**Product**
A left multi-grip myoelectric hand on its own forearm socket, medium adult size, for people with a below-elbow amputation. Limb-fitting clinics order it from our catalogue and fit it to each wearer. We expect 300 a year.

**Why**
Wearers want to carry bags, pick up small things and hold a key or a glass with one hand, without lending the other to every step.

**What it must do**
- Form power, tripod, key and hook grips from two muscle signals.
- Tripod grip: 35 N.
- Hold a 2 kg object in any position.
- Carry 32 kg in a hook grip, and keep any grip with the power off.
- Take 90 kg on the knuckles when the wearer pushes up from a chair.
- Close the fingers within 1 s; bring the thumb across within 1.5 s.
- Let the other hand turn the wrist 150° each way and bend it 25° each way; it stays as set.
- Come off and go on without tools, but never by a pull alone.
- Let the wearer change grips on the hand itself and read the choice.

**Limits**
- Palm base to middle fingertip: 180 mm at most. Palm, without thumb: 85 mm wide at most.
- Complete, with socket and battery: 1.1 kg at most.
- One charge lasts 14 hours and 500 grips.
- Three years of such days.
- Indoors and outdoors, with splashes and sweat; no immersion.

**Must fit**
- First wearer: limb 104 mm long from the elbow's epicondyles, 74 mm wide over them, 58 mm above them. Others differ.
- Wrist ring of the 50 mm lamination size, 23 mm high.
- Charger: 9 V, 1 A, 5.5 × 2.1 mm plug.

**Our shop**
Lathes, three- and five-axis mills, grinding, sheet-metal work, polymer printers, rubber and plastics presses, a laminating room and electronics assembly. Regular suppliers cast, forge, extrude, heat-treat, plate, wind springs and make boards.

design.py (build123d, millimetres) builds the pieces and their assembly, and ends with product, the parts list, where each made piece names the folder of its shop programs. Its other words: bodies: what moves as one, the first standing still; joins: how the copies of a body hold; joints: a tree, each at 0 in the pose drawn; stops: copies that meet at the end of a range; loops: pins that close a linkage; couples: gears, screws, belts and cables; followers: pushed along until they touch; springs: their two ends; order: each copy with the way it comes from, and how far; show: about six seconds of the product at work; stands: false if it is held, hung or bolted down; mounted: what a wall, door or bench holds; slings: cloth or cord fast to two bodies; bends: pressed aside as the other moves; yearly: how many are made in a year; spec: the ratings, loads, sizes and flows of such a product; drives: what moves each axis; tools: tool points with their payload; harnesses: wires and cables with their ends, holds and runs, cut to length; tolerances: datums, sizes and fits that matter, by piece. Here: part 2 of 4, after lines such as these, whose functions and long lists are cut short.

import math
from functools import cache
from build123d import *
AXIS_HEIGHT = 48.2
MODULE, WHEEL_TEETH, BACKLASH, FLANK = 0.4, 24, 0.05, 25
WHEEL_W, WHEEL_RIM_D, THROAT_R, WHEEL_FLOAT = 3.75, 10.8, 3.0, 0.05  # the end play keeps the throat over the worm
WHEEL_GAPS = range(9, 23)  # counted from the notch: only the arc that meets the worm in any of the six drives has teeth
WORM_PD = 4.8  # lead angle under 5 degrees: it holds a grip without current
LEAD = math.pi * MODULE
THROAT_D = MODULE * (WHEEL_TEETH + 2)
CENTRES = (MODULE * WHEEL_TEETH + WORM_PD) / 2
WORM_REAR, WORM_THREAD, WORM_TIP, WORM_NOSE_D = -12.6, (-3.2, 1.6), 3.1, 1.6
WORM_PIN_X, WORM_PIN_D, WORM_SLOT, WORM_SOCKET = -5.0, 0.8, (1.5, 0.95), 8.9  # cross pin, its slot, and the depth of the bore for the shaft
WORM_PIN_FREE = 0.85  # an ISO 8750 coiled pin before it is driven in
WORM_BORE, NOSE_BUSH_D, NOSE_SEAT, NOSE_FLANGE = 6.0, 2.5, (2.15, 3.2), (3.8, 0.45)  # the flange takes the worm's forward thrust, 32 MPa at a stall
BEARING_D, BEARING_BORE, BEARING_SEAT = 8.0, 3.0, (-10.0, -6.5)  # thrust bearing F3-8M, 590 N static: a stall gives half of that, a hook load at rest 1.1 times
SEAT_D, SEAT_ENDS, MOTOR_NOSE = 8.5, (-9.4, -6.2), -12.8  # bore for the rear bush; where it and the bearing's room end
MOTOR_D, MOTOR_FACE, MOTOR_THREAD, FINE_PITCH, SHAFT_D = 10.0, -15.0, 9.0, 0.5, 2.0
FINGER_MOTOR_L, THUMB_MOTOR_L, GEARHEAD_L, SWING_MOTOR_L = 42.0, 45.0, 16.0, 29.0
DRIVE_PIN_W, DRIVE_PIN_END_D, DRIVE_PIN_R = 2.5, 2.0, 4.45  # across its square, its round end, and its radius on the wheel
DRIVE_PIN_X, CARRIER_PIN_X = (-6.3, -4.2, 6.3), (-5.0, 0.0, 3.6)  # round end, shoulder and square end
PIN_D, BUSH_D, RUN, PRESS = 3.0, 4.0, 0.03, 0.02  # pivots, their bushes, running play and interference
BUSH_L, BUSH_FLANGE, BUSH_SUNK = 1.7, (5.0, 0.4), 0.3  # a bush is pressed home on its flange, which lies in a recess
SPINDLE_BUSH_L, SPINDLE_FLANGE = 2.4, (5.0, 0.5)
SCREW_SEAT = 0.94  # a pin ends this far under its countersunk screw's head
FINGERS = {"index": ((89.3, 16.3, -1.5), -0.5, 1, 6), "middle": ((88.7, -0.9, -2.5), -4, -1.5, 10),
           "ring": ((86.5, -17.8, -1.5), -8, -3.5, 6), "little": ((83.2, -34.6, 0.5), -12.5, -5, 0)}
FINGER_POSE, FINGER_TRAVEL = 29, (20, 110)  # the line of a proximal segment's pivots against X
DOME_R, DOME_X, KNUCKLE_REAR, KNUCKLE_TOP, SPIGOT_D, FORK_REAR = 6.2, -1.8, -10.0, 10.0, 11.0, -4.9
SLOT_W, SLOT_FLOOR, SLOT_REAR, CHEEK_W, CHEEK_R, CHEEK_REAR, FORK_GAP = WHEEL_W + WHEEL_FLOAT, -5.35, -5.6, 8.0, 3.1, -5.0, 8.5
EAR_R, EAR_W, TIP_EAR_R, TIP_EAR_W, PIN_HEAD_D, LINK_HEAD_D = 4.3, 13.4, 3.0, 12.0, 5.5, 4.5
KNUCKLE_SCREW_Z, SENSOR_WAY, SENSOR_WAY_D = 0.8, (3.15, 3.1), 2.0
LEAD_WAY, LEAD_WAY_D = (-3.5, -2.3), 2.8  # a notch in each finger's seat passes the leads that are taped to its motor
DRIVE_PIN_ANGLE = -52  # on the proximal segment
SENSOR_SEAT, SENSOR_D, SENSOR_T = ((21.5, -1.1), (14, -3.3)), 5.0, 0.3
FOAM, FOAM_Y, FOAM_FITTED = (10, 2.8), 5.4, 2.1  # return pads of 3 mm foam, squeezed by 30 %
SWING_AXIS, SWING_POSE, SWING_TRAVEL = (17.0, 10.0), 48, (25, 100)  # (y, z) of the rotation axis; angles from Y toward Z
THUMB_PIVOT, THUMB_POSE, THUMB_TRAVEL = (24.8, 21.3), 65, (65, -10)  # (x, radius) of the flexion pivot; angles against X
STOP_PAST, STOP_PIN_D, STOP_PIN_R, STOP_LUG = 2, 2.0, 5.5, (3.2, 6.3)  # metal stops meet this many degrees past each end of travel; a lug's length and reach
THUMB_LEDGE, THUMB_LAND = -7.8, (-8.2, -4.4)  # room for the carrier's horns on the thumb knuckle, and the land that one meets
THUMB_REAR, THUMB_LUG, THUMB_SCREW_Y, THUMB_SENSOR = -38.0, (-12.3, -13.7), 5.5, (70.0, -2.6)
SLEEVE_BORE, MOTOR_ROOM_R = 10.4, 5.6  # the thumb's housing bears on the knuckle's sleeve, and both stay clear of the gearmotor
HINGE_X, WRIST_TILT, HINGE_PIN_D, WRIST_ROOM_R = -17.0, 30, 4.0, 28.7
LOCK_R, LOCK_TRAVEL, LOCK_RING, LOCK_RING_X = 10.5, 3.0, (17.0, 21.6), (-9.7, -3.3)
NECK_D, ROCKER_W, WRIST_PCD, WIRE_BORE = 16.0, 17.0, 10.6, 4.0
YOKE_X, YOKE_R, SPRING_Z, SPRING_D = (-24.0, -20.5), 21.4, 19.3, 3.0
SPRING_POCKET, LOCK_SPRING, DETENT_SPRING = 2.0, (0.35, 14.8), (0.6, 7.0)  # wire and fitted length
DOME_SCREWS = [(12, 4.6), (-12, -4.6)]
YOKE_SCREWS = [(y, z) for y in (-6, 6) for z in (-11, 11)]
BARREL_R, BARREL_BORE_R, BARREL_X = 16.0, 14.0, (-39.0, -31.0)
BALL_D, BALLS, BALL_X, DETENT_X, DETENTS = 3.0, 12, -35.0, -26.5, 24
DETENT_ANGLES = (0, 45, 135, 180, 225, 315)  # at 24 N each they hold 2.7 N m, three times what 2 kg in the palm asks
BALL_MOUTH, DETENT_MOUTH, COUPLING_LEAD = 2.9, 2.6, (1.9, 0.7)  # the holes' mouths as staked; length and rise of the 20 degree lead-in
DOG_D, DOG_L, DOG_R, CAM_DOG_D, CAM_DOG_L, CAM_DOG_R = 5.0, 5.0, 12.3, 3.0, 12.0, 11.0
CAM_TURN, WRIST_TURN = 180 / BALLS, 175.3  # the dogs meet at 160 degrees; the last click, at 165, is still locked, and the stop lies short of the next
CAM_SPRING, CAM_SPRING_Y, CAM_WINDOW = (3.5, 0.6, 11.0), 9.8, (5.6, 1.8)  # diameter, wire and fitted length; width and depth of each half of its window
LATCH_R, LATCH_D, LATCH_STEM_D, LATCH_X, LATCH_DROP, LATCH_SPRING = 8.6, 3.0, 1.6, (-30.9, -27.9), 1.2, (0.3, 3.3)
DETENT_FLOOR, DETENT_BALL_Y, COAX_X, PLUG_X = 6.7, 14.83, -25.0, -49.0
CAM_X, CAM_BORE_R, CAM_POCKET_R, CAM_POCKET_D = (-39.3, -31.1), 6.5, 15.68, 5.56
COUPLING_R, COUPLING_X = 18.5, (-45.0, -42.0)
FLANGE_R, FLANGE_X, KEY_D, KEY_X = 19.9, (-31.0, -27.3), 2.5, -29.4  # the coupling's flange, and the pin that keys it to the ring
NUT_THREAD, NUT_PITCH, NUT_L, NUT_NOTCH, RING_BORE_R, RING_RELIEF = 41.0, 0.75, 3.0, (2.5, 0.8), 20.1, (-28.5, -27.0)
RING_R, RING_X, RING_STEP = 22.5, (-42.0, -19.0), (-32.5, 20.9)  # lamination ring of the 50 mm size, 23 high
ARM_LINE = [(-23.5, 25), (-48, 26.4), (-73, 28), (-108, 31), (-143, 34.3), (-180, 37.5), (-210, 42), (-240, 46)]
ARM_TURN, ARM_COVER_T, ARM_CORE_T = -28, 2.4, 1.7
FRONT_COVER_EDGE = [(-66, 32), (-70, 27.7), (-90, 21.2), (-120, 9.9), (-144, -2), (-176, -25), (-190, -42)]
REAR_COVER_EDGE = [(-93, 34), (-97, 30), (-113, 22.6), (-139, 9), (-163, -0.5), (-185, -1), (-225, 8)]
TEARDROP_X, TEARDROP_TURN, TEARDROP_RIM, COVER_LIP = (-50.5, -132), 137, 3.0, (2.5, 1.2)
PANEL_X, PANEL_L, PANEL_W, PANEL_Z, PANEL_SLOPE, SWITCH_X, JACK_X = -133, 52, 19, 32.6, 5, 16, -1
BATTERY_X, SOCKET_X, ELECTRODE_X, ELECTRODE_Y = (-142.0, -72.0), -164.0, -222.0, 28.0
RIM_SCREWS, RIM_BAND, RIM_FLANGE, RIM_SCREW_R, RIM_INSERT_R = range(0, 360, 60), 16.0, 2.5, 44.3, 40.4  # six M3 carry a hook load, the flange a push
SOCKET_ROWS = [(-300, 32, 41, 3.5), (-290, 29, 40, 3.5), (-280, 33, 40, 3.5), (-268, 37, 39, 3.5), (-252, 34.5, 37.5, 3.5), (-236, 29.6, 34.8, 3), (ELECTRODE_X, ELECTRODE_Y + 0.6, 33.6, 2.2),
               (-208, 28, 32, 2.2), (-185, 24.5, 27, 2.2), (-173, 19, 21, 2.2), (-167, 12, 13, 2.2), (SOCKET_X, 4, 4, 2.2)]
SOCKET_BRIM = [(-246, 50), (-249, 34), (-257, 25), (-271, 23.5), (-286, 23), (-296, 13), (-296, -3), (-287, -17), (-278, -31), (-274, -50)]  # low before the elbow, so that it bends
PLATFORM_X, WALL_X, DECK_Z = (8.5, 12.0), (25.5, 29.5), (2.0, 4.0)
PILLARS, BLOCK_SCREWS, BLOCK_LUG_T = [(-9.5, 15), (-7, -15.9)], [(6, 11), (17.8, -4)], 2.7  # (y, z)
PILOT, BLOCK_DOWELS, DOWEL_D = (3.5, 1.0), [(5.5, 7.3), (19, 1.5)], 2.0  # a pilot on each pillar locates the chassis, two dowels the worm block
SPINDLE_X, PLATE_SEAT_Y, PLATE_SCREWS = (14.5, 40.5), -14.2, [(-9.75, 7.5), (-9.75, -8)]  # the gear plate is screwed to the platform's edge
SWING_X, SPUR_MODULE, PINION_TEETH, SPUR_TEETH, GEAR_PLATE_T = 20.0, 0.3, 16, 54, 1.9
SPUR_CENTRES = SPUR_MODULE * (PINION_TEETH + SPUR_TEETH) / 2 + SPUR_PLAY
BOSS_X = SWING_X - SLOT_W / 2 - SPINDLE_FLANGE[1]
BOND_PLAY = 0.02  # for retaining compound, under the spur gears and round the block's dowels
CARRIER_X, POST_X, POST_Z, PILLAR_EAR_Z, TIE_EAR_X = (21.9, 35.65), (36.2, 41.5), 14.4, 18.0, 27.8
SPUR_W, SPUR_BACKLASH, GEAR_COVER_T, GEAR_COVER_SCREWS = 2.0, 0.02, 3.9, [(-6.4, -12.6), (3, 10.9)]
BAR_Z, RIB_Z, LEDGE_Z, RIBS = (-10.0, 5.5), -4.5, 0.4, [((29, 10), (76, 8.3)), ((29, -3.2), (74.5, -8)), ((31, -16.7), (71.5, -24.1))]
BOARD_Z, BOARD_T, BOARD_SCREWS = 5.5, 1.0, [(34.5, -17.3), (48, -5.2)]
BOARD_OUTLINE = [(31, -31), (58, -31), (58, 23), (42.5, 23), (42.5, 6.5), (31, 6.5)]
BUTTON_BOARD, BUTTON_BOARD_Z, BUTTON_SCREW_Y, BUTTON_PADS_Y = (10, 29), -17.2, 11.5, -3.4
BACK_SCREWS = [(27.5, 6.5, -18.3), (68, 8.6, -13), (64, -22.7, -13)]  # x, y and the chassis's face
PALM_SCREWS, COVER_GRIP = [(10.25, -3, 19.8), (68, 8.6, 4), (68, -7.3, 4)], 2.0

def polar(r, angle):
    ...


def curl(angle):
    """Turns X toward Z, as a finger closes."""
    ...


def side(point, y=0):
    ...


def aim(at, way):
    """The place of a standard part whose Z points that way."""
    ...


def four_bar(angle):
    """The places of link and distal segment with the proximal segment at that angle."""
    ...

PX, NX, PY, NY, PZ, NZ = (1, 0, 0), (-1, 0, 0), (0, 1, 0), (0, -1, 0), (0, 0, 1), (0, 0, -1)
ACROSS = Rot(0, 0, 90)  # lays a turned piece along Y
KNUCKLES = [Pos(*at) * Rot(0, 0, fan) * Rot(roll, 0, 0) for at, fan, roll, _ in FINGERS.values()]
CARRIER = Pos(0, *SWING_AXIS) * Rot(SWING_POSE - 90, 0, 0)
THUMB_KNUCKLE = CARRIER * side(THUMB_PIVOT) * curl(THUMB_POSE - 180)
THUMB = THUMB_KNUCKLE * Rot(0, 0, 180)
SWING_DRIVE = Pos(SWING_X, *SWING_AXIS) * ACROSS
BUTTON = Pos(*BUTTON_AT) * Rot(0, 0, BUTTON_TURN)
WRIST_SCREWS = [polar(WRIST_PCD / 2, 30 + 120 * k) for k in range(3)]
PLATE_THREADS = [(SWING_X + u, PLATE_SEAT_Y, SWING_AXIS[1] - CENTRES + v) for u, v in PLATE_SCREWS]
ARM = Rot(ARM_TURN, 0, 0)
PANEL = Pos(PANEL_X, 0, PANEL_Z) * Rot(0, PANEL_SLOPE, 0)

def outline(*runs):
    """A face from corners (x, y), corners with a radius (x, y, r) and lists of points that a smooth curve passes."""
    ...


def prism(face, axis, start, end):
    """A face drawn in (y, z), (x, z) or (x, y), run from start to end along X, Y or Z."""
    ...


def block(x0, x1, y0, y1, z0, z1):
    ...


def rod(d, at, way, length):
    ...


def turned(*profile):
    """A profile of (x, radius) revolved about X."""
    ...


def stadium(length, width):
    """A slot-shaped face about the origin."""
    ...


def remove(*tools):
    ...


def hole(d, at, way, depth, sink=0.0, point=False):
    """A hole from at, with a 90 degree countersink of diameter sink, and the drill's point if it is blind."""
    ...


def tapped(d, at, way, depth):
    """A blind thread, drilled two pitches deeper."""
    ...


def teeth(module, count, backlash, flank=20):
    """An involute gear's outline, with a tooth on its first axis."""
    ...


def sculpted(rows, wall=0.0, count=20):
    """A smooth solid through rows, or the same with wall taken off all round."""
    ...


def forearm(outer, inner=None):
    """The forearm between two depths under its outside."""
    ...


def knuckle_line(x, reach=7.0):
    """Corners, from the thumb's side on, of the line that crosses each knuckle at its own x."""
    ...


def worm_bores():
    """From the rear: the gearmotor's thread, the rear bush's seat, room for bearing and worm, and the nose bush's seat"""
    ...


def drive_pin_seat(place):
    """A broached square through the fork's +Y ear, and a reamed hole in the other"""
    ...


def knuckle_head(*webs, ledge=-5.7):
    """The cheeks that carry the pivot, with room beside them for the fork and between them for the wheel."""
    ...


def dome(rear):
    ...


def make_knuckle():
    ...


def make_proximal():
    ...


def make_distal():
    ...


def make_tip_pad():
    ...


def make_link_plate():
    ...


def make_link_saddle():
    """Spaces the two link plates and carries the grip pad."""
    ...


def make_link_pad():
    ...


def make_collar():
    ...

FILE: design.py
def make_socket_ring():
    (rear, front), (step_x, step_r) = RING_X, RING_STEP
    with BuildPart() as ring:
        add(turned((rear, COUPLING_R + RUN), (rear, step_r - 0.5), (rear + 0.5, step_r), (step_x, step_r), (step_x, RING_R), (front, RING_R), (front, YOKE_R + 0.2), (YOKE_X[0] - 0.2, YOKE_R + 0.2),
                   (YOKE_X[0] - 0.2, NUT_THREAD / 2), (RING_RELIEF[0], NUT_THREAD / 2), (RING_RELIEF[0], RING_BORE_R), (FLANGE_X[0], RING_BORE_R), (FLANGE_X[0], COUPLING_R + 0.4),
                   (FLANGE_X[0] - 0.4, COUPLING_R + RUN)))
        hole(KEY_D - PRESS, (KEY_X, 0, RING_R), NZ, 3)
    return ring.part


def panel_outline(more=0.0):
    x, y = PANEL_L / 2 + more, PANEL_W / 2 + more
    return outline((-x, -y, 4), (x, -y, 4), (x, y, 4), (-x, y, 4))


def make_forearm_core():
    with BuildPart() as core:
        add(forearm(0, ARM_COVER_T + ARM_CORE_T))
        remove(forearm(-1, ARM_COVER_T + 0.05) & block(ARM_LINE[-1][0] + RIM_BAND, 0, -50, 50, -50, 50))
        add(turned((-44, 19.5), (-44, 22.6), (-28, 22), (-28, 19.5)))
        for x0, x1 in ((BATTERY_X[0] + 8, BATTERY_X[0] + 10), (BATTERY_X[1] - 3, BATTERY_X[1] + 1.5)):  # bulkheads that cradle the battery
            add(block(x0, x1, -40, 40, -11, 11) & forearm(ARM_COVER_T + 1))
        remove(prism(stadium(37.5, 19), "X", *BATTERY_X), block(RING_STEP[0] - 0.5, 0, -30, 30, -30, 30), rod(2 * RING_STEP[1] + 0.3, (RING_X[0], 0, 0), PX, 20))
        remove(PANEL * prism(panel_outline(-2.5), "Z", -10, 5))
        with Locations(*(Rot(a, 0, 0) * Pos(ARM_LINE[-1][0] + RIM_BAND / 2, 0, RIM_SCREW_R + 0.04) for a in RIM_SCREWS)):
            CounterSinkHole(3.4 / 2, 6.8 / 2, ARM_COVER_T + ARM_CORE_T, 90)
    return core.part


def teardrop(less=0.0):
    front, rear = TEARDROP_X
    drop = [(front - less, 0), (front - 4 - less, 4.5 - less / 2), (front - 20, 10.5 - less), (front - 45, 13 - less), (rear + 10 + less, 8 - 0.7 * less), (rear + less, 0)]
    return Rot(TEARDROP_TURN, 0, 0) * prism(outline(drop, [(x, -y) for x, y in drop[::-1]]), "Z", 10, 45)


def make_forearm_cover():
    band = prism(outline(FRONT_COVER_EDGE, (-190, -50), (-250, -50), (-250, 50), (-66, 50)), "Y", -50, 50)
    with BuildPart() as cover:
        add(forearm(0, ARM_COVER_T))
        remove(band, teardrop(), Pos(COVER_LIP[0], 0, -COVER_LIP[0] / 2) * band - forearm(COVER_LIP[1]))
    return cover.part


def make_teardrop_cover():
    with BuildPart() as cover:
        add(forearm(-0.4, ARM_COVER_T))
        add(teardrop(TEARDROP_RIM), mode=Mode.INTERSECT)
    return cover.part


def make_panel_cover():
    with BuildPart() as cover:
        add(forearm(0, ARM_COVER_T))
        add(prism(outline(REAR_COVER_EDGE, (-225, 45), (-93, 45)), "Y", -45, 45), mode=Mode.INTERSECT)
        remove(PANEL * prism(panel_outline(0.2), "Z", -10, 5), block(-250, ARM_LINE[-1][0] + RIM_BAND + 0.3, -50, 50, -50, 50))
    return cover.part


def make_switch_panel():
    with BuildPart() as panel:
        add(PANEL * prism(panel_outline(), "Z", -6, 0.6))
        remove(forearm(ARM_COVER_T), PANEL * prism(panel_outline(-1.2), "Z", 0, 1), PANEL * prism(panel_outline(-2.5), "Z", -7, -1.6))
        remove(PANEL * rod(10.2, (SWITCH_X, 0, 1), NZ, 8), PANEL * rod(8.2, (JACK_X, 0, 1), NZ, 8))
    return panel.part


def socket_cup(outside=False):
    """The room for the residual limb and elbow, or the outside of its wall"""
    rows = [(x + t * outside * (x > -170), y + t * outside, z + t * outside) for x, y, z, t in SOCKET_ROWS]
    return sculpted([(x, -y, y, -z, z, 0, 0, 2.3, 2.3, 2.3) for x, y, z in rows], count=30)


def make_inner_socket():
    rim, r = ARM_LINE[-1]
    with BuildPart() as socket:
        add(forearm(ARM_COVER_T + ARM_CORE_T + 0.1) & block(rim, rim + RIM_BAND - 1, -50, 50, -50, 50))
        add(turned((rim - RIM_FLANGE, 0), (rim - RIM_FLANGE, r, 2), (rim, r), (rim, 0)))
        add(socket_cup(outside=True))
        add(rod(11, (SOCKET_X + 1, 0, 0), PX, BATTERY_X[0] - 2.6 - SOCKET_X - 1))
        remove(socket_cup(), prism(outline(SOCKET_BRIM, (-310, -50), (-310, 50)), "Y", -50, 50), block(ELECTRODE_X - 13.6, ELECTRODE_X + 13.7, -45, 45, -9.15, 9.15))
        for a in RIM_SCREWS:
            remove(Rot(a, 0, 0) * rod(4, (rim + RIM_BAND / 2, 0, RIM_INSERT_R - 4.7), PZ, 7))
    return socket.part


# ---------------------------------------------------------------- Worm set and pivots
def make_worm():
    """It floats on the shaft's cross pin, so that its thrust goes to the bearing or the nose bush's flange and never to the gearhead."""
    tip, root, (start, end) = WORM_PD / 2 + MODULE, WORM_PD / 2 - 1.25 * MODULE, WORM_THREAD
    nose, seat = (WORM_NOSE_D - RUN) / 2, (BEARING_BORE - RUN) / 2
    half = lambda r: LEAD / 4 + (r - WORM_PD / 2) * math.tan(math.radians(FLANK))
    groove = Plane.XZ * outline((-half(root), root), (half(root), root), (half(tip + 0.1), tip + 0.1), (-half(tip + 0.1), tip + 0.1))
    one_turn = Solid.sweep(groove, Plane((0, 0, 0), PZ, PX) * Wire([Edge.make_helix(LEAD, LEAD, WORM_PD / 2)]), is_frenet=True)
    with BuildPart() as worm:
        add(turned((WORM_REAR, 0), (WORM_REAR, seat - 0.15), (WORM_REAR + 0.3, seat), (BEARING_SEAT[1], seat), (BEARING_SEAT[1], root - 0.05), (start, root - 0.05), (start, tip),
                   (end, tip), (end, nose), (WORM_TIP - 0.15, nose), (WORM_TIP, nose - 0.15), (WORM_TIP, 0)))
        remove(*(Pos(k * LEAD, 0, 0) * one_turn for k in range(-3, 2)))
        hole(SHAFT_D - 0.2, (WORM_REAR, 0, 0), PX, WORM_SOCKET + 0.6, point=True)
        hole(SHAFT_D + RUN, (WORM_REAR, 0, 0), PX, WORM_SOCKET)
        remove(prism(Pos(WORM_PIN_X, 0) * stadium(*WORM_SLOT), "Z", -3, 3))
    return worm.part


def gap_section(x):
    """The gap that the worm's thread rolls out of the wheel, x from the wheel's middle plane."""
    worm_r, wheel_r, slant, screw_rate = WORM_PD / 2, CENTRES - WORM_PD / 2, math.tan(math.radians(FLANK)), LEAD / (2 * math.pi)

    def touch(h, flank):
        """Where a flank (-1, 1) or the crest (0) of the thread meets the wheel, at height h over the worm's axis."""
        r = math.hypot(x, h)
        along = flank * (LEAD / 4 + BACKLASH / 2 - (r - worm_r) * slant) + screw_rate * math.atan2(x, h)
        contact = (h - worm_r) / (flank * slant * h / r + screw_rate * x / r ** 2) if flank else 0  # the normal passes the pitch point
        return Vector(x, CENTRES - h, contact).rotate(Axis.X, math.degrees((along - contact) / wheel_r))

    low, (high, crest) = CENTRES - WHEEL_RIM_D / 2, (math.sqrt((worm_r + k * MODULE) ** 2 - x ** 2) for k in (1.1, 1.25))
    left, right = ([touch(high + (low - high) * k / 4, flank) for k in range(5)] for flank in (-1, 1))
    root = Edge.make_three_point_arc(left[0], touch(crest, 0), right[0]).positions([k / 4 for k in range(5)])
    return Wire([Edge.make_spline(run, parameters=list(range(len(run)))) for run in (left[::-1], root, right, [right[-1], left[-1]])])


def make_worm_wheel():
    gap = Solid.make_loft([gap_section(SLOT_W * k / 8) for k in range(-4, 5)])
    with BuildPart() as wheel:
        with BuildSketch():
            Rectangle(WHEEL_W, WHEEL_RIM_D / 2, align=(Align.CENTER, Align.MIN))
            with Locations((0, THROAT_D / 2 + THROAT_R)):
                Circle(THROAT_R, mode=Mode.SUBTRACT)
        revolve(axis=Axis.X)
        remove(*(Rot(360 * k / WHEEL_TEETH, 0, 0) * gap for k in WHEEL_GAPS))
        hole(PIN_D + RUN, (-WHEEL_W, 0, 0), PX, 2 * WHEEL_W)
        floor, half = DRIVE_PIN_R - DRIVE_PIN_W / 2 - 0.42, (DRIVE_PIN_W + PRESS + RUN) / 2  # the notch's walls lie in the solid disc
        remove(prism(outline((floor, -half, 0.42), (7, -half), (7, half), (floor, half, 0.42)), "X", -WHEEL_W, WHEEL_W))
    return wheel.part


def bush(outer, inner, length, flange):
    """The flange (diameter, thickness) lies behind the origin."""
    r, rim = (outer + PRESS) / 2, flange[0] / 2
    with BuildPart() as sleeve:
        add(turned((-flange[1], inner / 2), (-flange[1], rim), (0, rim), (0, r), (length - 0.25, r), (length, r - 0.12), (length, inner / 2)))
    return sleeve.part


def make_pivot_bush():
    return bush(BUSH_D, PIN_D + RUN, BUSH_L, BUSH_FLANGE)


def make_spindle_bush():
    return bush(BUSH_D, PIN_D + RUN, SPINDLE_BUSH_L, SPINDLE_FLANGE)

def make_spindle():
    """Pressed into the carrier; its journals are ground to run."""
    r, seat, (rear, front) = (PIN_D - RUN) / 2, (PIN_D + PRESS) / 2, SPINDLE_X
    with BuildPart() as spindle:
        add(turned((rear, 0), (rear, r), (CARRIER_X[0], r), (CARRIER_X[0], seat), (CARRIER_X[1] - 1, seat), (CARRIER_X[1], r), (front - 0.4, r), (front, r - 0.3), (front, 0)))
    return spindle.part


def make_nose_bush():
    return bush(NOSE_BUSH_D, WORM_NOSE_D, NOSE_SEAT[1] - NOSE_SEAT[0], NOSE_FLANGE)


def make_rear_bush():
    """Carries the worm's journal, and passes the bearing's thrust to the gearmotor's threaded nose."""
    r, length = (SEAT_D - RUN) / 2, BEARING_SEAT[0] - MOTOR_NOSE
    with BuildPart() as sleeve:
        add(turned((0, BEARING_BORE / 2), (0, r), (length - 0.25, r), (length, r - 0.12), (length, BEARING_BORE / 2)))
    return sleeve.part


def headed_pin(width, head):
    """A pivot with a countersunk head at -X; an M2 screw in its other end closes it to that width."""
    r, end = (PIN_D - RUN) / 2, width / 2 - SCREW_SEAT
    add(turned((-width / 2, 0), (-width / 2, head / 2 - 0.2), (-width / 2 + 0.2, head / 2 - 0.2), (-width / 2 + head / 2 - r, r), (end, r), (end, 0)))
    hole(2, (end, 0, 0), NX, 0.5, sink=2.6)
    return end


def make_knuckle_pin():
    with BuildPart() as pin:
        tapped(2, (headed_pin(EAR_W + 0.4, PIN_HEAD_D), 0, 0), NX, 5)
    return pin.part


def make_link_pin():
    with BuildPart() as pin:
        hole(2, (headed_pin(CHEEK_W, LINK_HEAD_D), 0, 0), NX, CHEEK_W)
    return pin.part


def make_pivot_sleeve():
    end = TIP_EAR_W / 2 - SCREW_SEAT
    with BuildPart() as sleeve:
        add(rod(PIN_D - RUN, (-end, 0, 0), PX, 2 * end))
        for s in (-1, 1):
            hole(2, (s * end, 0, 0), (-s, 0, 0), end, sink=2.6)
    return sleeve.part


def pin_end(d, tip, shoulder):
    """The turned end of a square pin, with a lead-in at its tip and on the square's corners."""
    r = d / 2
    return [(tip, r - 0.2), (tip + 0.2, r), (shoulder, r), (shoulder, 1.5), (shoulder + 0.5, 2)]


def square_pin(d, tip, shoulder, top):
    half = (DRIVE_PIN_W + PRESS) / 2
    with BuildPart() as pin:
        add(turned((tip, 0), *pin_end(d, tip, shoulder), (top, 2), (top, 0)))
        add(block(tip, top, -half, half, -half, half), mode=Mode.INTERSECT)
    return pin.part


def make_drive_pin():
    """Keys a digit to its worm wheel; hardened, since 4 N m bends it with some 650 MPa."""
    return square_pin(DRIVE_PIN_END_D + PRESS, *DRIVE_PIN_X)


def make_carrier_pin():
    return square_pin(DRIVE_PIN_W - RUN, *CARRIER_PIN_X)


# ---------------------------------------------------------------- Thumb drives
def make_thumb_knuckle():
    with BuildPart() as knuckle:
        dome(THUMB_REAR)
        add(block(MOTOR_FACE, -9.6, -3, 3, -15.5, -10))
        knuckle_head(ledge=THUMB_LEDGE)
        remove(*(block(THUMB_LAND[0], FORK_REAR, y, y + 3, THUMB_LAND[1], 0) for y in (CHEEK_W / 2, -CHEEK_W / 2 - 3)))
        hole(SLEEVE_BORE, (THUMB_REAR, 0, -CENTRES), PX, MOTOR_FACE - THUMB_REAR)
        hole(NOSE_BUSH_D, (NOSE_SEAT[0], 0, -CENTRES), PX, 3)  # the nose bush's seat is reamed from the dome, under the bellows
        hole(2, (THUMB_LUG[0], -3.5, THUMB_LUG[1]), PY, 7)
    return knuckle.part


def make_thumb_carrier():
    """Horns on its ears end the thumb's flexion on the knuckle, and lugs on its hub end the rotation on the chassis's stop pin."""
    (rear, front), (x, r), half, (length, reach) = CARRIER_X, THUMB_PIVOT, EAR_W / 2 + 0.2, STOP_LUG
    on_knuckle = lambda angle, *spots: [tuple((side(THUMB_PIVOT) * curl(angle - 180) * side(at)).position)[::2] for at in spots]
    horns = (on_knuckle(THUMB_TRAVEL[1] - STOP_PAST, (-6.8, -2), (-6.8, THUMB_LAND[1]), (-3, THUMB_LAND[1]))
             + on_knuckle(THUMB_TRAVEL[0] + STOP_PAST, (FORK_REAR, -3), (FORK_REAR, -5.8), (-2.4, -7.2)))
    (_, low), (near, _) = polar(STOP_PIN_R, STOP_PAST - SWING_TRAVEL[0]), polar(STOP_PIN_R, -STOP_PAST - SWING_TRAVEL[1])
    with BuildPart() as carrier:
        add(prism(outline((rear, -4), (front, -4), (front, 4), (x + EAR_R, 13), (x + EAR_R, r - 3, 3), *horns, (x - EAR_R, r - 2), (x - EAR_R, 15), (rear, 9)), "Y", -half, half))
        add(prism(outline((-4, -4), (4, -4, 3), (4, 7), (half, 13), (half, 30), (-half, 30), (-half, 13), (-4, 7)), "X", 15, 40), mode=Mode.INTERSECT)
        add([block(front - length, front, 3, reach, low + STOP_PIN_D / 2, 2), block(front - length, front, -4, near - STOP_PIN_D / 2, -reach, -3)])
        remove(block(15, 40, -FORK_GAP / 2, FORK_GAP / 2, r - 6.3, 30))
        hole(PIN_D, (rear, 0, 0), PX, front - rear, sink=PIN_D + 0.6)
        hole(DRIVE_PIN_W - 0.2, (rear, 0, DRIVE_PIN_R), PX, 6.2, point=True)
        hole(DRIVE_PIN_W, (rear, 0, DRIVE_PIN_R), PX, 5.5)
        for s in (-1, 1):
            hole(PIN_D, (x, s * half, r), (0, -s, 0), 4, sink=4.6 if s > 0 else PIN_HEAD_D + 0.1)
        drive_pin_seat(Pos(x, 0, r - DRIVE_PIN_R))
    return carrier.part


def in_block(y, z):
    """A screw's place in the frame of the rotation drive."""
    return y - SWING_AXIS[0], z - SWING_AXIS[1]


def make_worm_block():
    top, foot = SWING_X - WALL_X[0], SWING_X - PLATFORM_X[1]
    with BuildPart() as housing:
        add(prism(outline((MOTOR_FACE, -12.6), (-2.8, -12.6, 2.5), (-2.8, -17.6, 2), (4.5, -17.6, 3), (4.5, SLOT_FLOOR), (-4.4, SLOT_FLOOR, 2.5), (-7.5, 0.5), (-7.5, 4, 2), (MOTOR_FACE, 4)), "Y", top, foot))
        worm_bores()
        for x, z in (in_block(*at) for at in BLOCK_SCREWS):
            hole(2.6, (x, top, z), PY, foot - top)
        hole(4.8, (x, top, z), PY, foot - top - BLOCK_LUG_T)
        remove(block(MOTOR_FACE, 6, top, foot - BLOCK_LUG_T, -19, -12.6))  # the motor is drawn out over the lug
        for x, z in (in_block(*at) for at in BLOCK_DOWELS):
            hole(DOWEL_D - 0.2, (x, foot, z), NY, 3.3, point=True)
            hole(DOWEL_D + 0.02, (x, foot, z), NY, 2.7, sink=DOWEL_D + 0.6)
    return housing.part


def spur(count, width):
    with BuildPart() as gear:
        add(prism(teeth(SPUR_MODULE, count, SPUR_BACKLASH), "X", -width / 2, width / 2))
        hole(SHAFT_D, (-width, 0, 0), PX, 2 * width)
    return gear.part


def make_pinion():
    return spur(PINION_TEETH, SPUR_W + 0.4)


def make_spur_gear():
    return spur(SPUR_TEETH, SPUR_W)


def gear_case(less=0.0, ears=True):
    """The outline round gear and pinion, with two ears for the cover's screws."""
    big, small = 10 - less, 5.2 - less
    lean = math.degrees(math.asin((big - small) / SPUR_CENTRES))
    (bx, by), (sx, sy) = polar(big, -lean), polar(small, -lean)
    with BuildSketch() as case:
        Circle(big)
        with Locations((0, -SPUR_CENTRES)):
            Circle(small)
        Polygon((-bx, by), (-sx, sy - SPUR_CENTRES), (sx, sy - SPUR_CENTRES), (bx, by), align=None)
        if ears:
            with Locations(*GEAR_COVER_SCREWS):
                Circle(2.6)
    return case.face()


def gear_plate_outline():
    with BuildSketch() as plate:
        add(gear_case())
        for u, v in PLATE_SCREWS:
            with Locations((u / 2, v)):
                SlotCenterToCenter(-u, 4.4)
    return plate.face()


def make_gear_plate():
    """Centred on the gearhead's plain pilot, and clocked and held by two screws in the platform."""
    with BuildPart() as plate:
        extrude(gear_plate_outline(), GEAR_PLATE_T, dir=PZ)
        for y in (0, -SPUR_CENTRES):
            hole(6, (0, y, 0), PZ, GEAR_PLATE_T)
        for d, places in ((1.6, GEAR_COVER_SCREWS), (2.2, PLATE_SCREWS)):
            for at in places:
                hole(d, (*at, 0), PZ, GEAR_PLATE_T)
    return plate.part


def make_gear_cover():
    with BuildPart() as cover:
        extrude(gear_case(), GEAR_COVER_T, dir=PZ)
        extrude(gear_case(0.9, ears=False), GEAR_COVER_T - 1, dir=PZ, mode=Mode.SUBTRACT)
        for at in GEAR_COVER_SCREWS:
            hole(1.9, (*at, 0), PZ, GEAR_COVER_T)
    return cover.part


# ---------------------------------------------------------------- Frame and boards
def make_chassis():
    (rear, front), (low, high) = WALL_X, DECK_Z
    with BuildPart() as chassis:
        add(prism(outline((rear, -12.6), (31, -12.6), (31, -19), (58, -24), (58, 21), (POST_X[0], 21), (POST_X[0], 11.5), (rear, 11.5)), "Z", low, high))
        remove(prism(outline((40, -16.3, 2), (55, -19, 2), (55, -9, 2), (40, -7.5, 2)), "Z", 0, 9), prism(outline((32, -1, 2), (44, -2, 2), (44, 7, 2), (32, 7.4, 2)), "Z", 0, 9),
               prism(outline((44, 12, 2), (55, 11.5, 2), (55, 18.5, 2), (44, 18.5, 2)), "Z", 0, 9))
        add(prism(outline(*knuckle_line(KNUCKLE_REAR, 6.3), *knuckle_line(MOTOR_FACE, 6.3)[::-1]), "Z", *BAR_Z))
        for (x0, y0), (x1, y1) in RIBS:
            add(prism(outline((x0, y0 - 1.4), (x1, y1 - 1.4), (x1, y1 + 1.4), (x0, y0 + 1.4)), "Z", RIB_Z, high))
        add([block(rear, front, -12.6, 11.5, BACK_SCREWS[0][2], high), block(rear, front, -12.6, -6.5, 0, PILLAR_EAR_Z), block(rear, TIE_EAR_X, 2.6, 9.4, 0, POST_Z)])
        add(block(rear, front + 0.8, -12.6, 11.5, LEDGE_Z, high))
        add(prism(outline((front, -4), (front, -7), (front + 3, -4)), "Z", RIB_Z, high))  # gusset in the middle rib's sharp corner
        add(block(*POST_X, SWING_AXIS[0] - 4, SWING_AXIS[0] + 4, low, POST_Z))
        for x, y, face in BACK_SCREWS[1:]:
            add(rod(4.6, (x, y, face), PZ, high - face))
        add(rod(4.6, PALM_SCREWS[2], NZ, high - RIB_Z))
        for at in BOARD_SCREWS:
            add(rod(4.6, (*at, RIB_Z), PZ, BOARD_Z - RIB_Z))
            tapped(2, (*at, BOARD_Z), NZ, 4.8)
        for screws, way in ((BACK_SCREWS, PZ), (PALM_SCREWS[1:], NZ)):
            for at in screws:
                tapped(2, at, way, 4.8)
        hole(2.7, (TIE_EAR_X, *BLOCK_SCREWS[0]), NX, 3, sink=5.66)
        for d, at, way, depth in chassis_bores():
            hole(d, at, way, depth, point=d in (PILOT[0], STOP_PIN_D - PRESS))
    return chassis.part


def chassis_bores():
    """Diameter, mouth, direction and depth of the holes that run along the hand."""
    bores = []
    for place in KNUCKLES:
        way = tuple(-place.x_axis.direction)
        bores += [(d, tuple((place * Pos(KNUCKLE_REAR, y, z)).position), way, 5.2) for d, y, z in ((LEAD_WAY_D, *LEAD_WAY), (SPIGOT_D, 0, -CENTRES), (2.6, 0, KNUCKLE_SCREW_Z), (SENSOR_WAY_D, *SENSOR_WAY))]
    bores += [(3.2, tuple((place * Pos(-63.8, 0, KNUCKLE_SCREW_Z)).position), tuple(place.x_axis.direction), 7) for place in KNUCKLES[1:3]]  # for the driver
    bores += [(d, (WALL_X[0], *at), PX, depth) for at in PILLARS for d, depth in ((2.7, 4.2), (PILOT[0], PILOT[1] + 0.7))]
    return bores + [(BUSH_D, (POST_X[0], *SWING_AXIS), PX, 5.5), (STOP_PIN_D - PRESS, (POST_X[0], SWING_AXIS[0], SWING_AXIS[1] - STOP_PIN_R), PX, 5.5)]


def make_platform():
    rear, front = PLATFORM_X
    with BuildPart() as platform:
        add(prism(outline((-12.6, -19.2, 4.5), (7, -19.6, 8), (20.5, -8, 6), (22, 12.5, 4), (11, PALM_SCREWS[0][2], 8), (-12.6, PALM_SCREWS[0][2], 4.5),
                          (PLATE_SEAT_Y, 13), (PLATE_SEAT_Y, -8)), "X", rear, front))
        for at in PILLARS:
            add(rod(5.4, (front, *at), PX, WALL_X[0] - front))
            r, top = (PILOT[0] - 0.02) / 2, WALL_X[0] + PILOT[1]
            add(Pos(0, *at) * turned((front, 0), (front, r), (top - 0.3, r), (top, r - 0.3), (top, 0)))
            tapped(2.5, (top, *at), NX, 8)
        add(rod(7.4, (front, *SWING_AXIS), PX, BOSS_X - front))
        hole(BUSH_D, (rear, *SWING_AXIS), PX, 12)
        hole(NECK_D + RUN, (rear, 0, 0), PX, 1)
        hole(WIRE_BORE, (rear, 0, 0), PX, 4)
        for at in WRIST_SCREWS:
            hole(3.2, (front, *at), NX, 4, sink=6.8)
        for at in BLOCK_SCREWS:
            hole(2.5, (rear, *at), PX, 4)
        for at in BLOCK_DOWELS:
            hole(DOWEL_D + BOND_PLAY, (front, *at), NX, 4, sink=DOWEL_D + 0.6)
        for at in PLATE_THREADS:
            tapped(2, at, PY, 4.8)
        tapped(2, PALM_SCREWS[0], NZ, 4.8)
    return platform.part


def make_main_board():
    with BuildPart() as board:
        extrude(outline(*((x, y, 1) for x, y in BOARD_OUTLINE)), BOARD_T, dir=PZ)
        for at in BOARD_SCREWS:
            hole(2.2, (*at, 0), PZ, BOARD_T)
    return board.part


def make_button_board():
    with BuildPart() as board:
        with BuildSketch():
            RectangleRounded(*BUTTON_BOARD, 1)
            with Locations((0, -BUTTON_SCREW_Y), (0, BUTTON_SCREW_Y)):
                Circle(1.1, mode=Mode.SUBTRACT)
        extrude(amount=BOARD_T)
    return board.part


# ---------------------------------------------------------------- Wrist
def make_rocker():
    """Carries the hand on the flexion pins; the lock pins run in its arc and drop into one of three notches."""
    half, top = ROCKER_W / 2, PLATFORM_X[0] + 1
    with BuildPart() as rocker:
        add(prism(outline((HINGE_X - 7.3, 0, 4.5), (-7, -10.6, 2), (-2.5, -8.4), (-2.5, 8.4), (-7, 10.6, 2)), "Y", -half, half))
        add(turned((-3, 0), (-3, NECK_D / 2), (top - 0.3, NECK_D / 2), (top, NECK_D / 2 - 0.3), (top, 0)))
        remove(block(-30, -4.5, -4, 4, -15, 15))
        with BuildSketch(Plane.XZ.shift_origin((HINGE_X, 0, 0))):
            SlotArc(Edge.make_three_point_arc(*(polar(LOCK_R - LOCK_TRAVEL, a) for a in (-WRIST_TILT, 0, WRIST_TILT))), PIN_D + 0.3)
            with PolarLocations(LOCK_R - LOCK_TRAVEL / 2 + 0.2, 3, -WRIST_TILT, 3 * WRIST_TILT):
                SlotCenterToCenter(LOCK_TRAVEL - 0.2, PIN_D + 0.06)
        extrude(amount=half, both=True, mode=Mode.SUBTRACT)
        hole(HINGE_PIN_D + RUN, (HINGE_X, -half, 0), PY, ROCKER_W)
        hole(WIRE_BORE, (top, 0, 0), NX, 15)
        for at in WRIST_SCREWS:
            tapped(3, (top, *at), NX, 6.5)
    return rocker.part


def make_yoke():
    (rear, face), top, half = YOKE_X, LOCK_RING_X[1], ROCKER_W / 2 + 0.1
    with BuildPart() as yoke:
        add(rod(2 * LOCK_RING[0] - 0.2, (rear, 0, 0), PX, top - rear) & block(rear, top, -20, 20, -7.2, 7.2))
        remove(block(face, 0, -half, half, -9, 9))
        add(rod(2 * YOKE_R, (rear, 0, 0), PX, face - rear))
        remove(prism(outline((-half, -7.4, 2.5), (half, -7.4, 2.5), (half, 7.4, 2.5), (-half, 7.4, 2.5)), "X", rear, face))
        remove(prism(Pos(HINGE_X + LOCK_R - LOCK_TRAVEL + 5, 0) * stadium(10 + PIN_D + 0.06, PIN_D + 0.06), "Y", -18, 18))
        for s in (-1, 1):
            hole(HINGE_PIN_D - PRESS, (HINGE_X, s * LOCK_RING[0], 0), (0, -s, 0), 10, sink=HINGE_PIN_D + 1)
        for at in YOKE_SCREWS:
            hole(2.7, (face, *at), NX, 4)
            hole(4.8, (face, *at), NX, 1.5)
        for s in (-1, 1):
            hole(SPRING_D + 0.2, (face, 0, s * SPRING_Z), NX, SPRING_POCKET)
            hole(2 + RUN, (face, 0, s * SPRING_Z), NX, face - rear)
        for at in DOME_SCREWS:
            tapped(2, (top, *at), NX, 4.8)
    return yoke.part


def make_lock_ring():
    (inner, outer), (rear, front) = LOCK_RING, LOCK_RING_X
    with BuildPart() as ring:
        add(turned((rear, inner), (rear, outer), (front - 0.3, outer), (front, outer - 0.3), (front, inner)))
        for s in (-1, 1):
            hole(PIN_D - PRESS, (HINGE_X + LOCK_R, s * outer, 0), (0, -s, 0), 6, sink=PIN_D + 0.7)
            hole(SPRING_D + 0.2, (rear, 0, s * SPRING_Z), PX, SPRING_POCKET)
    return ring.part


def coil(outer, wire, length):
    with BuildPart() as spring:
        with BuildSketch():
            Circle(outer / 2)
            Circle(outer / 2 - wire, mode=Mode.SUBTRACT)
        extrude(amount=length)
    return spring.part


def make_lock_spring():
    return coil(SPRING_D, *LOCK_SPRING)


def make_detent_spring():
    return coil(SPRING_D, *DETENT_SPRING)


def make_cam_spring():
    return coil(*CAM_SPRING)


def make_latch_spring():
    return coil(SPRING_D, *LATCH_SPRING)


def make_wrist_dome():
    """Closes the gap that the palm opens as it tilts, and keeps the lock ring on."""
    base, half = LOCK_RING_X[1], ROCKER_W / 2 + 0.3
    with BuildPart() as cap:
        add(Solid.make_sphere(24.8, Plane((HINGE_X, 0, 0), z_dir=PX), 0, 90) & block(0, 10, -25, 25, -25, 25))
        add(rod(40.6, (base, 0, 0), PX, 0.3 - base))
        remove(prism(Pos(HINGE_X, 0) * outline((0, -9.7), (26, -24.7), (26, 24.7), (0, 9.7)), "Y", -half, half) & prism(Rot(0, 0, 90) * stadium(38.8, 2 * half + 0.2), "X", base, 10))
        remove(block(base, 0, -half, half, -12, 12))
        for at in DOME_SCREWS:
            hole(2.3, (base, *at), PX, 3)
            hole(4.2, (base + 2, *at), PX, 9)
    return cap.part


def arc_slot(radius, middle, width, start, end):
    """The way of a pin through the cam ring's turn, to each side of the angle middle."""
    with BuildSketch() as slot:
        SlotArc(Edge.make_three_point_arc(*(polar(radius, middle + a) for a in (-CAM_TURN, 0, CAM_TURN))), width)
    return prism(slot.face(), "X", start, end)


def spring_windows(start, end):
    y, z = CAM_WINDOW[0] / 2, CAM_SPRING[2] / 2
    return [prism(Pos(s * CAM_SPRING_Y, 0) * outline((-y, -z, 1.25), (y, -z, 1.25), (y, z, 1.25), (-y, z, 1.25)), "X", start, end) for s in (-1, 1)]


def disconnect(staked):
    (end, floor), top, r, bore = BARREL_X, YOKE_X[0], BARREL_R - RUN, (BALL_D + 0.1) / 2
    mouth = lambda d, lip: [(r - lip, bore), (r - 0.08, d / 2), (r + 1, d / 2), (r + 1, 0)] if staked else [(r + 1, bore), (r + 1, 0)]
    with BuildPart() as barrel:
        add(turned((top, 5), (top, r), (end + 0.6, r), (end, r - 0.5), (end, BARREL_BORE_R + 0.4), (end + 0.8, BARREL_BORE_R), (floor, BARREL_BORE_R), (floor, 5)))
        for k in range(BALLS):
            remove(Rot(360 * k / BALLS, 0, 0) * Pos(BALL_X, 0, 0) * ACROSS * turned((13, 0), (13, bore), *mouth(BALL_MOUTH, 0.3)))
        for a in DETENT_ANGLES:
            remove(Rot(a, 0, 0) * Pos(DETENT_X, 0, 0) * ACROSS * turned((DETENT_FLOOR - 0.6 * bore, 0), (DETENT_FLOOR, bore), *mouth(DETENT_MOUTH, 0.5)))
        for at in YOKE_SCREWS:
            hole(2.5, (top, *at), NX, top - floor)
        remove(*spring_windows(floor, floor + CAM_WINDOW[1]), arc_slot(CAM_DOG_R, 90, CAM_DOG_D + 0.22, floor, floor + CAM_WINDOW[1]))
        hole(LATCH_D + 0.1, (floor, 0, -LATCH_R), PX, LATCH_X[1] + LATCH_SPRING[1] - floor)
    return barrel.part


def make_disconnect():
    """The hand's half of the quick disconnect. Each hole is staked over its ball, so that the balls stay in with the hand off."""
    return disconnect(staked=True)


def make_cam_ring():
    """Two springs centre it, with its lands under the balls. Only while the wrist is held against either stop do the dogs keep its pockets there."""
    (rear, front), r = CAM_X, BARREL_BORE_R - 0.04
    with BuildPart() as ring:
        add(turned((rear, CAM_BORE_R), (rear, r), (front, r), (front, CAM_BORE_R)))
        with BuildSketch(Plane.YZ.offset(rear)):
            with PolarLocations(CAM_POCKET_R, BALLS, CAM_TURN):
                Circle(CAM_POCKET_D / 2)
        extrude(amount=BALL_X + 1.7 - rear, mode=Mode.SUBTRACT)
        hole(CAM_DOG_D + 0.1, (rear, 0, CAM_DOG_R), PX, front - rear)
        remove(*spring_windows(front - CAM_WINDOW[1], front), arc_slot(LATCH_R, -90, LATCH_STEM_D + 0.3, rear, front))
        for s in (-1, 1):
            hole(LATCH_D + 0.2, (front, *polar(LATCH_R, s * CAM_TURN - 90)), NX, LATCH_DROP)
    return ring.part


def make_latch_pin():
    """As the hand comes off, its head drops into the cam ring and keeps that open. Pushed home, it meets the coupling's floor, and the ring snaps shut."""
    tip, (neck, top), stem = COUPLING_X[1], LATCH_X, LATCH_STEM_D / 2
    with BuildPart() as pin:
        add(turned((tip, 0), (tip, stem - 0.3), (tip + 0.3, stem), (neck, stem), (neck, LATCH_D / 2), (top, LATCH_D / 2), (top, 0)))
    return pin.part


def make_coupling():
    (rear, floor), front = COUPLING_X, YOKE_X[0] - 0.1
    with BuildPart() as cup:
        add(turned((rear, 6), (rear, COUPLING_R - 0.4), (rear + 0.4, COUPLING_R), (FLANGE_X[0], COUPLING_R), (FLANGE_X[0], FLANGE_R), (FLANGE_X[1], FLANGE_R), (FLANGE_X[1], COUPLING_R),
                   (front, COUPLING_R), (front, BARREL_R + COUPLING_LEAD[1]), (front - COUPLING_LEAD[0], BARREL_R), (BALL_X + 1.45, BARREL_R),
                   (BALL_X + 1.45, BARREL_R + 1.05), (BALL_X - 1.45, BARREL_R + 1.05), (BALL_X - 1.45, BARREL_R), (floor + 0.8, BARREL_R), (floor, BARREL_R - 0.8), (floor, 6)))
        with BuildSketch(Plane.YZ.offset(front)):
            with PolarLocations(BARREL_R - 0.7, DETENTS):
                Circle(1.2)
        extrude(amount=DETENT_X - 1.7 - front, mode=Mode.SUBTRACT)
        hole(DOG_D + 0.1, (rear, 0, -DOG_R), PX, floor - rear)
        remove(block(*FLANGE_X, -(KEY_D + RUN) / 2, (KEY_D + RUN) / 2, COUPLING_R, 25))
    return cup.part


def make_coupling_nut():
    """Clamps the coupling's flange on the ring's shoulder; with the hand off, a four-pin key undoes it."""
    rear, front, r = FLANGE_X[1], FLANGE_X[1] + NUT_L, NUT_THREAD / 2
    with BuildPart() as nut:
        add(turned((rear, COUPLING_R + 0.1), (rear, r - 0.4), (rear + 0.4, r), (front, r), (front, COUPLING_R + 0.1)))
        with BuildSketch(Plane.YZ.offset(front)):
            with PolarLocations(r, 4):
                Rectangle(6, NUT_NOTCH[0])
        extrude(amount=-NUT_NOTCH[1], mode=Mode.SUBTRACT)
    return nut.part


# ---------------------------------------------------------------- Bought parts
def screw(d, length, head, key, deep):
    """head: its profile (z, radius) from the shank to the top."""
    top = head[-1][0]
    with BuildPart() as part:
        add(curl(90) * turned((-length, 0), (-length, 0.39 * d), (-length + 0.11 * d, d / 2), *head, (top, 0)))
        with BuildSketch(Plane.XY.offset(top)):
            RegularPolygon(key / 2, 6, major_radius=False)
        extrude(amount=-deep, mode=Mode.SUBTRACT)
    return part.part


def countersunk(d, length):
    return screw(d, length, [(-0.62 * d, d / 2), (0, 1.12 * d)], 0.65 * d, 0.44 * d)


def cap_screw(d, length):
    r = {1.6: 1.5, 2: 1.9, 2.5: 2.25}[d]
    return screw(d, length, [(0, d / 2), (0, r), (0.9 * d, r), (d, r - 0.08 * d)], max(1.5, d - 0.5), 0.55 * d)


def dowel(d, length):
    return revolved_z((0, 0), (0, 0.4 * d), (0.1 * d, d / 2), (length - 0.1 * d, d / 2), (length, 0.4 * d), (length, 0))


def solid(*shapes):
    with BuildPart() as part:
        for shape in shapes:
            add(shape)
    return part.part


def revolved_z(*profile):
    with BuildPart() as part:
        revolve(Plane.XZ * outline(*((r, z) for z, r in profile)), Axis.Z)
    return part.part


def gear_unit(length, tail=((0, 0),)):
    """A 10 mm gearhead or gearmotor with a threaded nose."""
    rear, r, seam = MOTOR_FACE - length, MOTOR_D / 2, MOTOR_FACE - 13
    return solid(turned(*((rear + x, y) for x, y in tail), (rear, r), (seam - 0.2, r), (seam, r - 0.2), (seam + 0.2, r), (MOTOR_FACE, r), (MOTOR_FACE, MOTOR_THREAD / 2),
                        (MOTOR_NOSE, MOTOR_THREAD / 2), (MOTOR_NOSE, 1.04), (-16, 1.04), (-16, 0)))


def tube(outer, inner, start, end):
    return solid(turned((start, inner / 2), (start, outer / 2), (end, outer / 2), (end, inner / 2)))


def shaft(start, end):
    """Its bearings bear no pressing force, so its gear is set in retaining compound, good for some 0.15 N m."""
    return solid(rod(SHAFT_D - BOND_PLAY, (start, 0, 0), PX, end - start))


def cross_drilled_shaft(start):
    return solid(rod(SHAFT_D - 0.01, (start, 0, 0), PX, WORM_REAR + WORM_SOCKET - 0.3 - start) - rod(WORM_PIN_D, (WORM_PIN_X, 0, -2), PZ, 4))


def panel_nut(d, across):
    with BuildPart() as nut:
        with BuildSketch():
            RegularPolygon(across / 2, 6, major_radius=False)
            Circle(d / 2, mode=Mode.SUBTRACT)
        extrude(amount=2)
    return nut.part


def electrode():
    body = prism(outline((0, -9), (9.2, -9, 4), (9.2, 9, 4), (0, 9)), "X", -13.5, 13.5)
    return solid(body, *(block(x - 2.2, x + 2.2, -0.8, 0, -6, 6) for x in (-8.5, 0, 8.5)))


# ---------------------------------------------------------------- Places in the product: back of the hand toward -y, thumb up
HAND = Plane((0, 0, AXIS_HEIGHT), x_dir=NX, z_dir=PY).location
KNUCKLE_AT = [HAND * place for place in KNUCKLES]
PROXIMAL_AT = [place * curl(FINGER_POSE) for place in KNUCKLE_AT]
LINK_AT, DISTAL_AT = ([place * part for place in KNUCKLE_AT] for part in four_bar(FINGER_POSE))
LONGER = [finger[3] for finger in FINGERS.values()]

CARRIER_AT, THUMB_AT, SWING_AT, ARM_AT = HAND * CARRIER, HAND * THUMB, HAND * SWING_DRIVE, HAND * ARM
DRIVE_AT = KNUCKLE_AT + [HAND * THUMB_KNUCKLE, SWING_AT]  # four fingers, thumb flexion, thumb rotation
NOTCHES = [FINGER_POSE + DRIVE_PIN_ANGLE] * 4 + [90 - THUMB_POSE, SWING_POSE]
WORM_AT = [place * Pos(0, 0, -CENTRES) for place in DRIVE_AT]
SHAFT_AT = [place * Rot(180 - WHEEL_TEETH * (notch + 90), 0, 0) for place, notch in zip(WORM_AT, NOTCHES)]
GEAR_PLATE_X = PLATE_SEAT_Y - SWING_AXIS[0]
SPUR_X = GEAR_PLATE_X - GEAR_PLATE_T - 0.5 - SPUR_W / 2
PINION_AT = WORM_AT[5] * Pos(0, 0, -SPUR_CENTRES)
GEAR_PLATE_AT = WORM_AT[5] * Plane((GEAR_PLATE_X, 0, 0), x_dir=NY, z_dir=NX).location
BUTTON_BOARD_AT = HAND * BUTTON * Pos(0, 0, BUTTON_BOARD_Z + BOARD_T) * Rot(180, 0, 0)
PANEL_AT = ARM_AT * PANEL
RIM_AT = [ARM_AT * Rot(a, 0, 0) * Pos(ARM_LINE[-1][0] + RIM_BAND / 2, 0, 0) for a in RIM_SCREWS]
DETENT_AT = [HAND * Rot(a, 0, 0) * Pos(DETENT_X, 0, 0) for a in DETENT_ANGLES]
ELECTRODE_AT = [ARM_AT * Rot(a, 0, 0) * Pos(ELECTRODE_X, ELECTRODE_Y, 0) for a in (0, 180)]
FUSE_AT = [ARM_AT * Rot(a, 0, 0) * Pos(COUPLING_X[0], 13, 0) for a in (0, 180)]
SIDES = (-1, 1)

if __name__ == "__main__":
    knuckle, proximal, middling, tip_pad = make_knuckle(), make_proximal(), make_distal(), make_tip_pad()
    link_plate, link_saddle, link_pad = make_link_plate(), make_link_saddle(), make_link_pad()
    worm, wheel, pivot_bush, nose_bush = make_worm(), make_worm_wheel(), make_pivot_bush(), make_nose_bush()
    knuckle_pin, link_pin, sleeve, drive_pin, lock_spring = make_knuckle_pin(), make_link_pin(), make_pivot_sleeve(), make_drive_pin(), make_lock_spring()
    shaft_washer, housing_washer = tube(BEARING_D - 0.2, BEARING_BORE, BEARING_SEAT[1] - 1, BEARING_SEAT[1]), tube(BEARING_D, BEARING_BORE + 0.2, BEARING_SEAT[0], BEARING_SEAT[1] - 1)
    rear_bush, detent_spring, finger_liner = make_rear_bush(), make_detent_spring(), tube(SENSOR_WAY_D - 0.05, 1.65, MOTOR_FACE, -5)
    finger_motor, output = gear_unit(FINGER_MOTOR_L), cross_drilled_shaft(-15.9)
    worm_pin, spring_guide = dowel(WORM_PIN_FREE, 4), dowel(2, 12)
    m2x5, m2x6, m3x8 = countersunk(2, 5), countersunk(2, 6), countersunk(3, 8)
    caps = {size: cap_screw(*size) for size in ((1.6, 6), (2, 5), (2, 6), (2.5, 6), (2.5, 8), (2.5, 10))}
    flat_screw, foam = screw(2, 3, [(0, 1), (0, 2), (0.6, 2), (0.8, 1.8)], 1.3, 0.7), solid(block(-FOAM[0] / 2, FOAM[0] / 2, -FOAM[1] / 2, FOAM[1] / 2, -FOAM_FITTED - 0.3, 0))
    sensor, ball, skin_electrode = solid(rod(SENSOR_D, (0, 0, 0), PZ, SENSOR_T)), solid(Solid.make_sphere(BALL_D / 2)), electrode()
    hinge_pin, lock_pin, block_dowel, insert = dowel(HINGE_PIN_D, 12), dowel(PIN_D, 16), dowel(DOWEL_D, 6), revolved_z((-3, 1), (-3, 1.5), (0, 1.5), (0, 1))
    cam_spring, spindle_bush, rim_insert, fuse = make_cam_spring(), make_spindle_bush(), revolved_z((-4, 1.5), (-4, 2), (0, 2), (0, 1.5)), solid(block(-3, 0, -2.5, 2.5, -3.5, 3.5))
    pilot = GEAR_PLATE_X - GEAR_PLATE_T - MOTOR_FACE + GEARHEAD_L
    input_pilot = ((3, 0), (3, 1.04), (pilot, 1.04), (pilot, 2.99), (0, 2.99))
    input_nose = ((3, 0), (3, 1.04), (-GEAR_PLATE_T, 1.04), (-GEAR_PLATE_T, 3), (0, 3))
    assembly = Compound(children=[
        ARM_AT * make_forearm_core(),  # Forearm core-1
        ARM_AT * make_forearm_cover(),  # Forearm cover-1
        ARM_AT * make_panel_cover(),  # Panel cover-1
        ARM_AT * make_teardrop_cover(),  # Teardrop cover-1
        ARM_AT * make_switch_panel(),  # Switch panel-1
        ARM_AT * make_inner_socket(),  # Inner socket-1
        *[place * Pos(0, 0, RIM_INSERT_R) * rim_insert for place in RIM_AT],  # Socket insert
        *[place * Pos(0, 0, RIM_SCREW_R) * m3x8 for place in RIM_AT],  # Socket screw
        ARM_AT * solid(prism(stadium(37, 18.5), "X", *BATTERY_X)),  # Battery-1
        ARM_AT * aim((BATTERY_X[0] - 2.6, 0, 0), NX) * solid(rod(10, (0, 0, 0), NZ, 3)),  # Battery pad-1
        *[place * skin_electrode for place in ELECTRODE_AT],  # Electrode
        PANEL_AT * Pos(SWITCH_X, 0, 0) * revolved_z((-12, 0), (-12, 4.5), (-7, 4.5), (-7, 5), (0, 5), (0, 6), (1.2, 5.6), (1.2, 4.4), (0.4, 4.4), (0.4, 4), (1.5, 3.8), (1.5, 0)),  # Power switch-1
        PANEL_AT * Pos(SWITCH_X, 0, -3.6) * panel_nut(10, 12),  # Switch nut-1
        PANEL_AT * Pos(JACK_X, 0, 0) * revolved_z((-13, 0), (-13, 3.25), (-8, 3.25), (-8, 4), (0, 4), (0, 5), (2, 5), (2, 2.8), (-7, 2.8), (-7, 1), (1, 1), (1, 0)),  # Charging socket-1
        PANEL_AT * Pos(JACK_X, 0, -3.6) * panel_nut(8, 10),  # Charging socket nut-1
        HAND * make_socket_ring(),  # Socket ring-1
        HAND * make_coupling(),  # Coupling-1
        HAND * make_coupling_nut(),  # Coupling nut-1
        HAND * Pos(KEY_X, 0, COUPLING_R + 0.05) * dowel(KEY_D, 4),  # Coupling key-1
        *[place * fuse for place in FUSE_AT],  # Electrode fuse
        HAND * solid(turned((PLUG_X, 0), (PLUG_X, 8), (COUPLING_X[0], 8), (COUPLING_X[0], 6), (-41, 6), (-41, 2.98), (-29, 2.98), (-28.4, 2.4), (-28.4, 0))),  # Coaxial plug-1
        HAND * solid(turned((COAX_X, 0), (COAX_X, 5), (BARREL_X[1], 5), (BARREL_X[1], 6.3), (CAM_X[0] - 0.1, 6.3), (CAM_X[0] - 0.1, 7.4), (-40.6, 7.4), (-40.6, 3), (-28, 3), (-28, 0))),  # Coaxial socket-1
        HAND * aim((COUPLING_X[1] + 2 - DOG_L, 0, -DOG_R), PX) * dowel(DOG_D + 0.18, DOG_L),  # Dog-1
        HAND * aim((COUPLING_X[1] + 0.6, 0, CAM_DOG_R), PX) * dowel(CAM_DOG_D + 0.18, CAM_DOG_L),  # Cam dog-1
        HAND * make_disconnect(),  # Disconnect-1
        HAND * make_cam_ring(),  # Cam ring-1
        *[HAND * Pos(CAM_X[1] + 0.05, s * CAM_SPRING_Y, -CAM_SPRING[2] / 2) * cam_spring for s in SIDES],  # Cam spring
        HAND * Pos(0, 0, -LATCH_R) * make_latch_pin(),  # Latch pin-1
        HAND * aim((LATCH_X[1], 0, -LATCH_R), PX) * make_latch_spring(),  # Latch spring-1
        *[HAND * Pos(BALL_X, *polar(BARREL_BORE_R + BALL_D / 2, 360 * k / BALLS)) * ball for k in range(BALLS)],  # Coupling ball
        *[place * Pos(0, DETENT_BALL_Y, 0) * ball for place in DETENT_AT],  # Detent ball
        *[place * aim((0, DETENT_FLOOR, 0), PY) * detent_spring for place in DETENT_AT],  # Detent spring
        HAND * make_yoke(),  # Yoke-1
        *[HAND * aim((YOKE_X[1] - 1.5, *at), PX) * caps[2.5, 6] for at in YOKE_SCREWS],  # Yoke screw
        *[HAND * aim((HINGE_X, s * 4.5, 0), (0, s, 0)) * hinge_pin for s in SIDES],  # Hinge pin
        HAND * make_lock_ring(),  # Lock ring-1
        *[HAND * aim((HINGE_X + LOCK_R, s * 4.5, 0), (0, s, 0)) * lock_pin for s in SIDES],  # Lock pin
        *[HAND * aim((YOKE_X[1] - SPRING_POCKET, 0, s * SPRING_Z), PX) * lock_spring for s in SIDES],  # Lock spring
        *[HAND * aim((YOKE_X[0], 0, s * SPRING_Z), PX) * spring_guide for s in SIDES],  # Spring guide
        HAND * make_collar(),  # Collar-1
        HAND * make_wrist_dome(),  # Wrist dome-1
        *[HAND * aim((LOCK_RING_X[1] + 2, *at), PX) * caps[2, 6] for at in DOME_SCREWS],  # Dome screw
        HAND * make_rocker(),  # Rocker-1
        HAND * tube(WIRE_BORE - 0.05, 3.6, -4.8, PLATFORM_X[1]),  # Wrist liner-1
        HAND * make_platform(),  # Platform-1
        *[HAND * aim((PLATFORM_X[1] - 0.04, *at), PX) * m3x8 for at in WRIST_SCREWS],  # Wrist screw
        HAND * make_chassis(),  # Chassis-1
        *[HAND * aim((WALL_X[1], *at), PX) * caps[2.5, 10] for at in PILLARS],  # Pillar screw
        HAND * aim((TIE_EAR_X - 0.03, *BLOCK_SCREWS[0]), PX) * countersunk(2.5, 20),  # Tie screw-1
        HAND * aim((PLATFORM_X[1] + BLOCK_LUG_T, *BLOCK_SCREWS[1]), PX) * caps[2.5, 6],  # Block screw-1
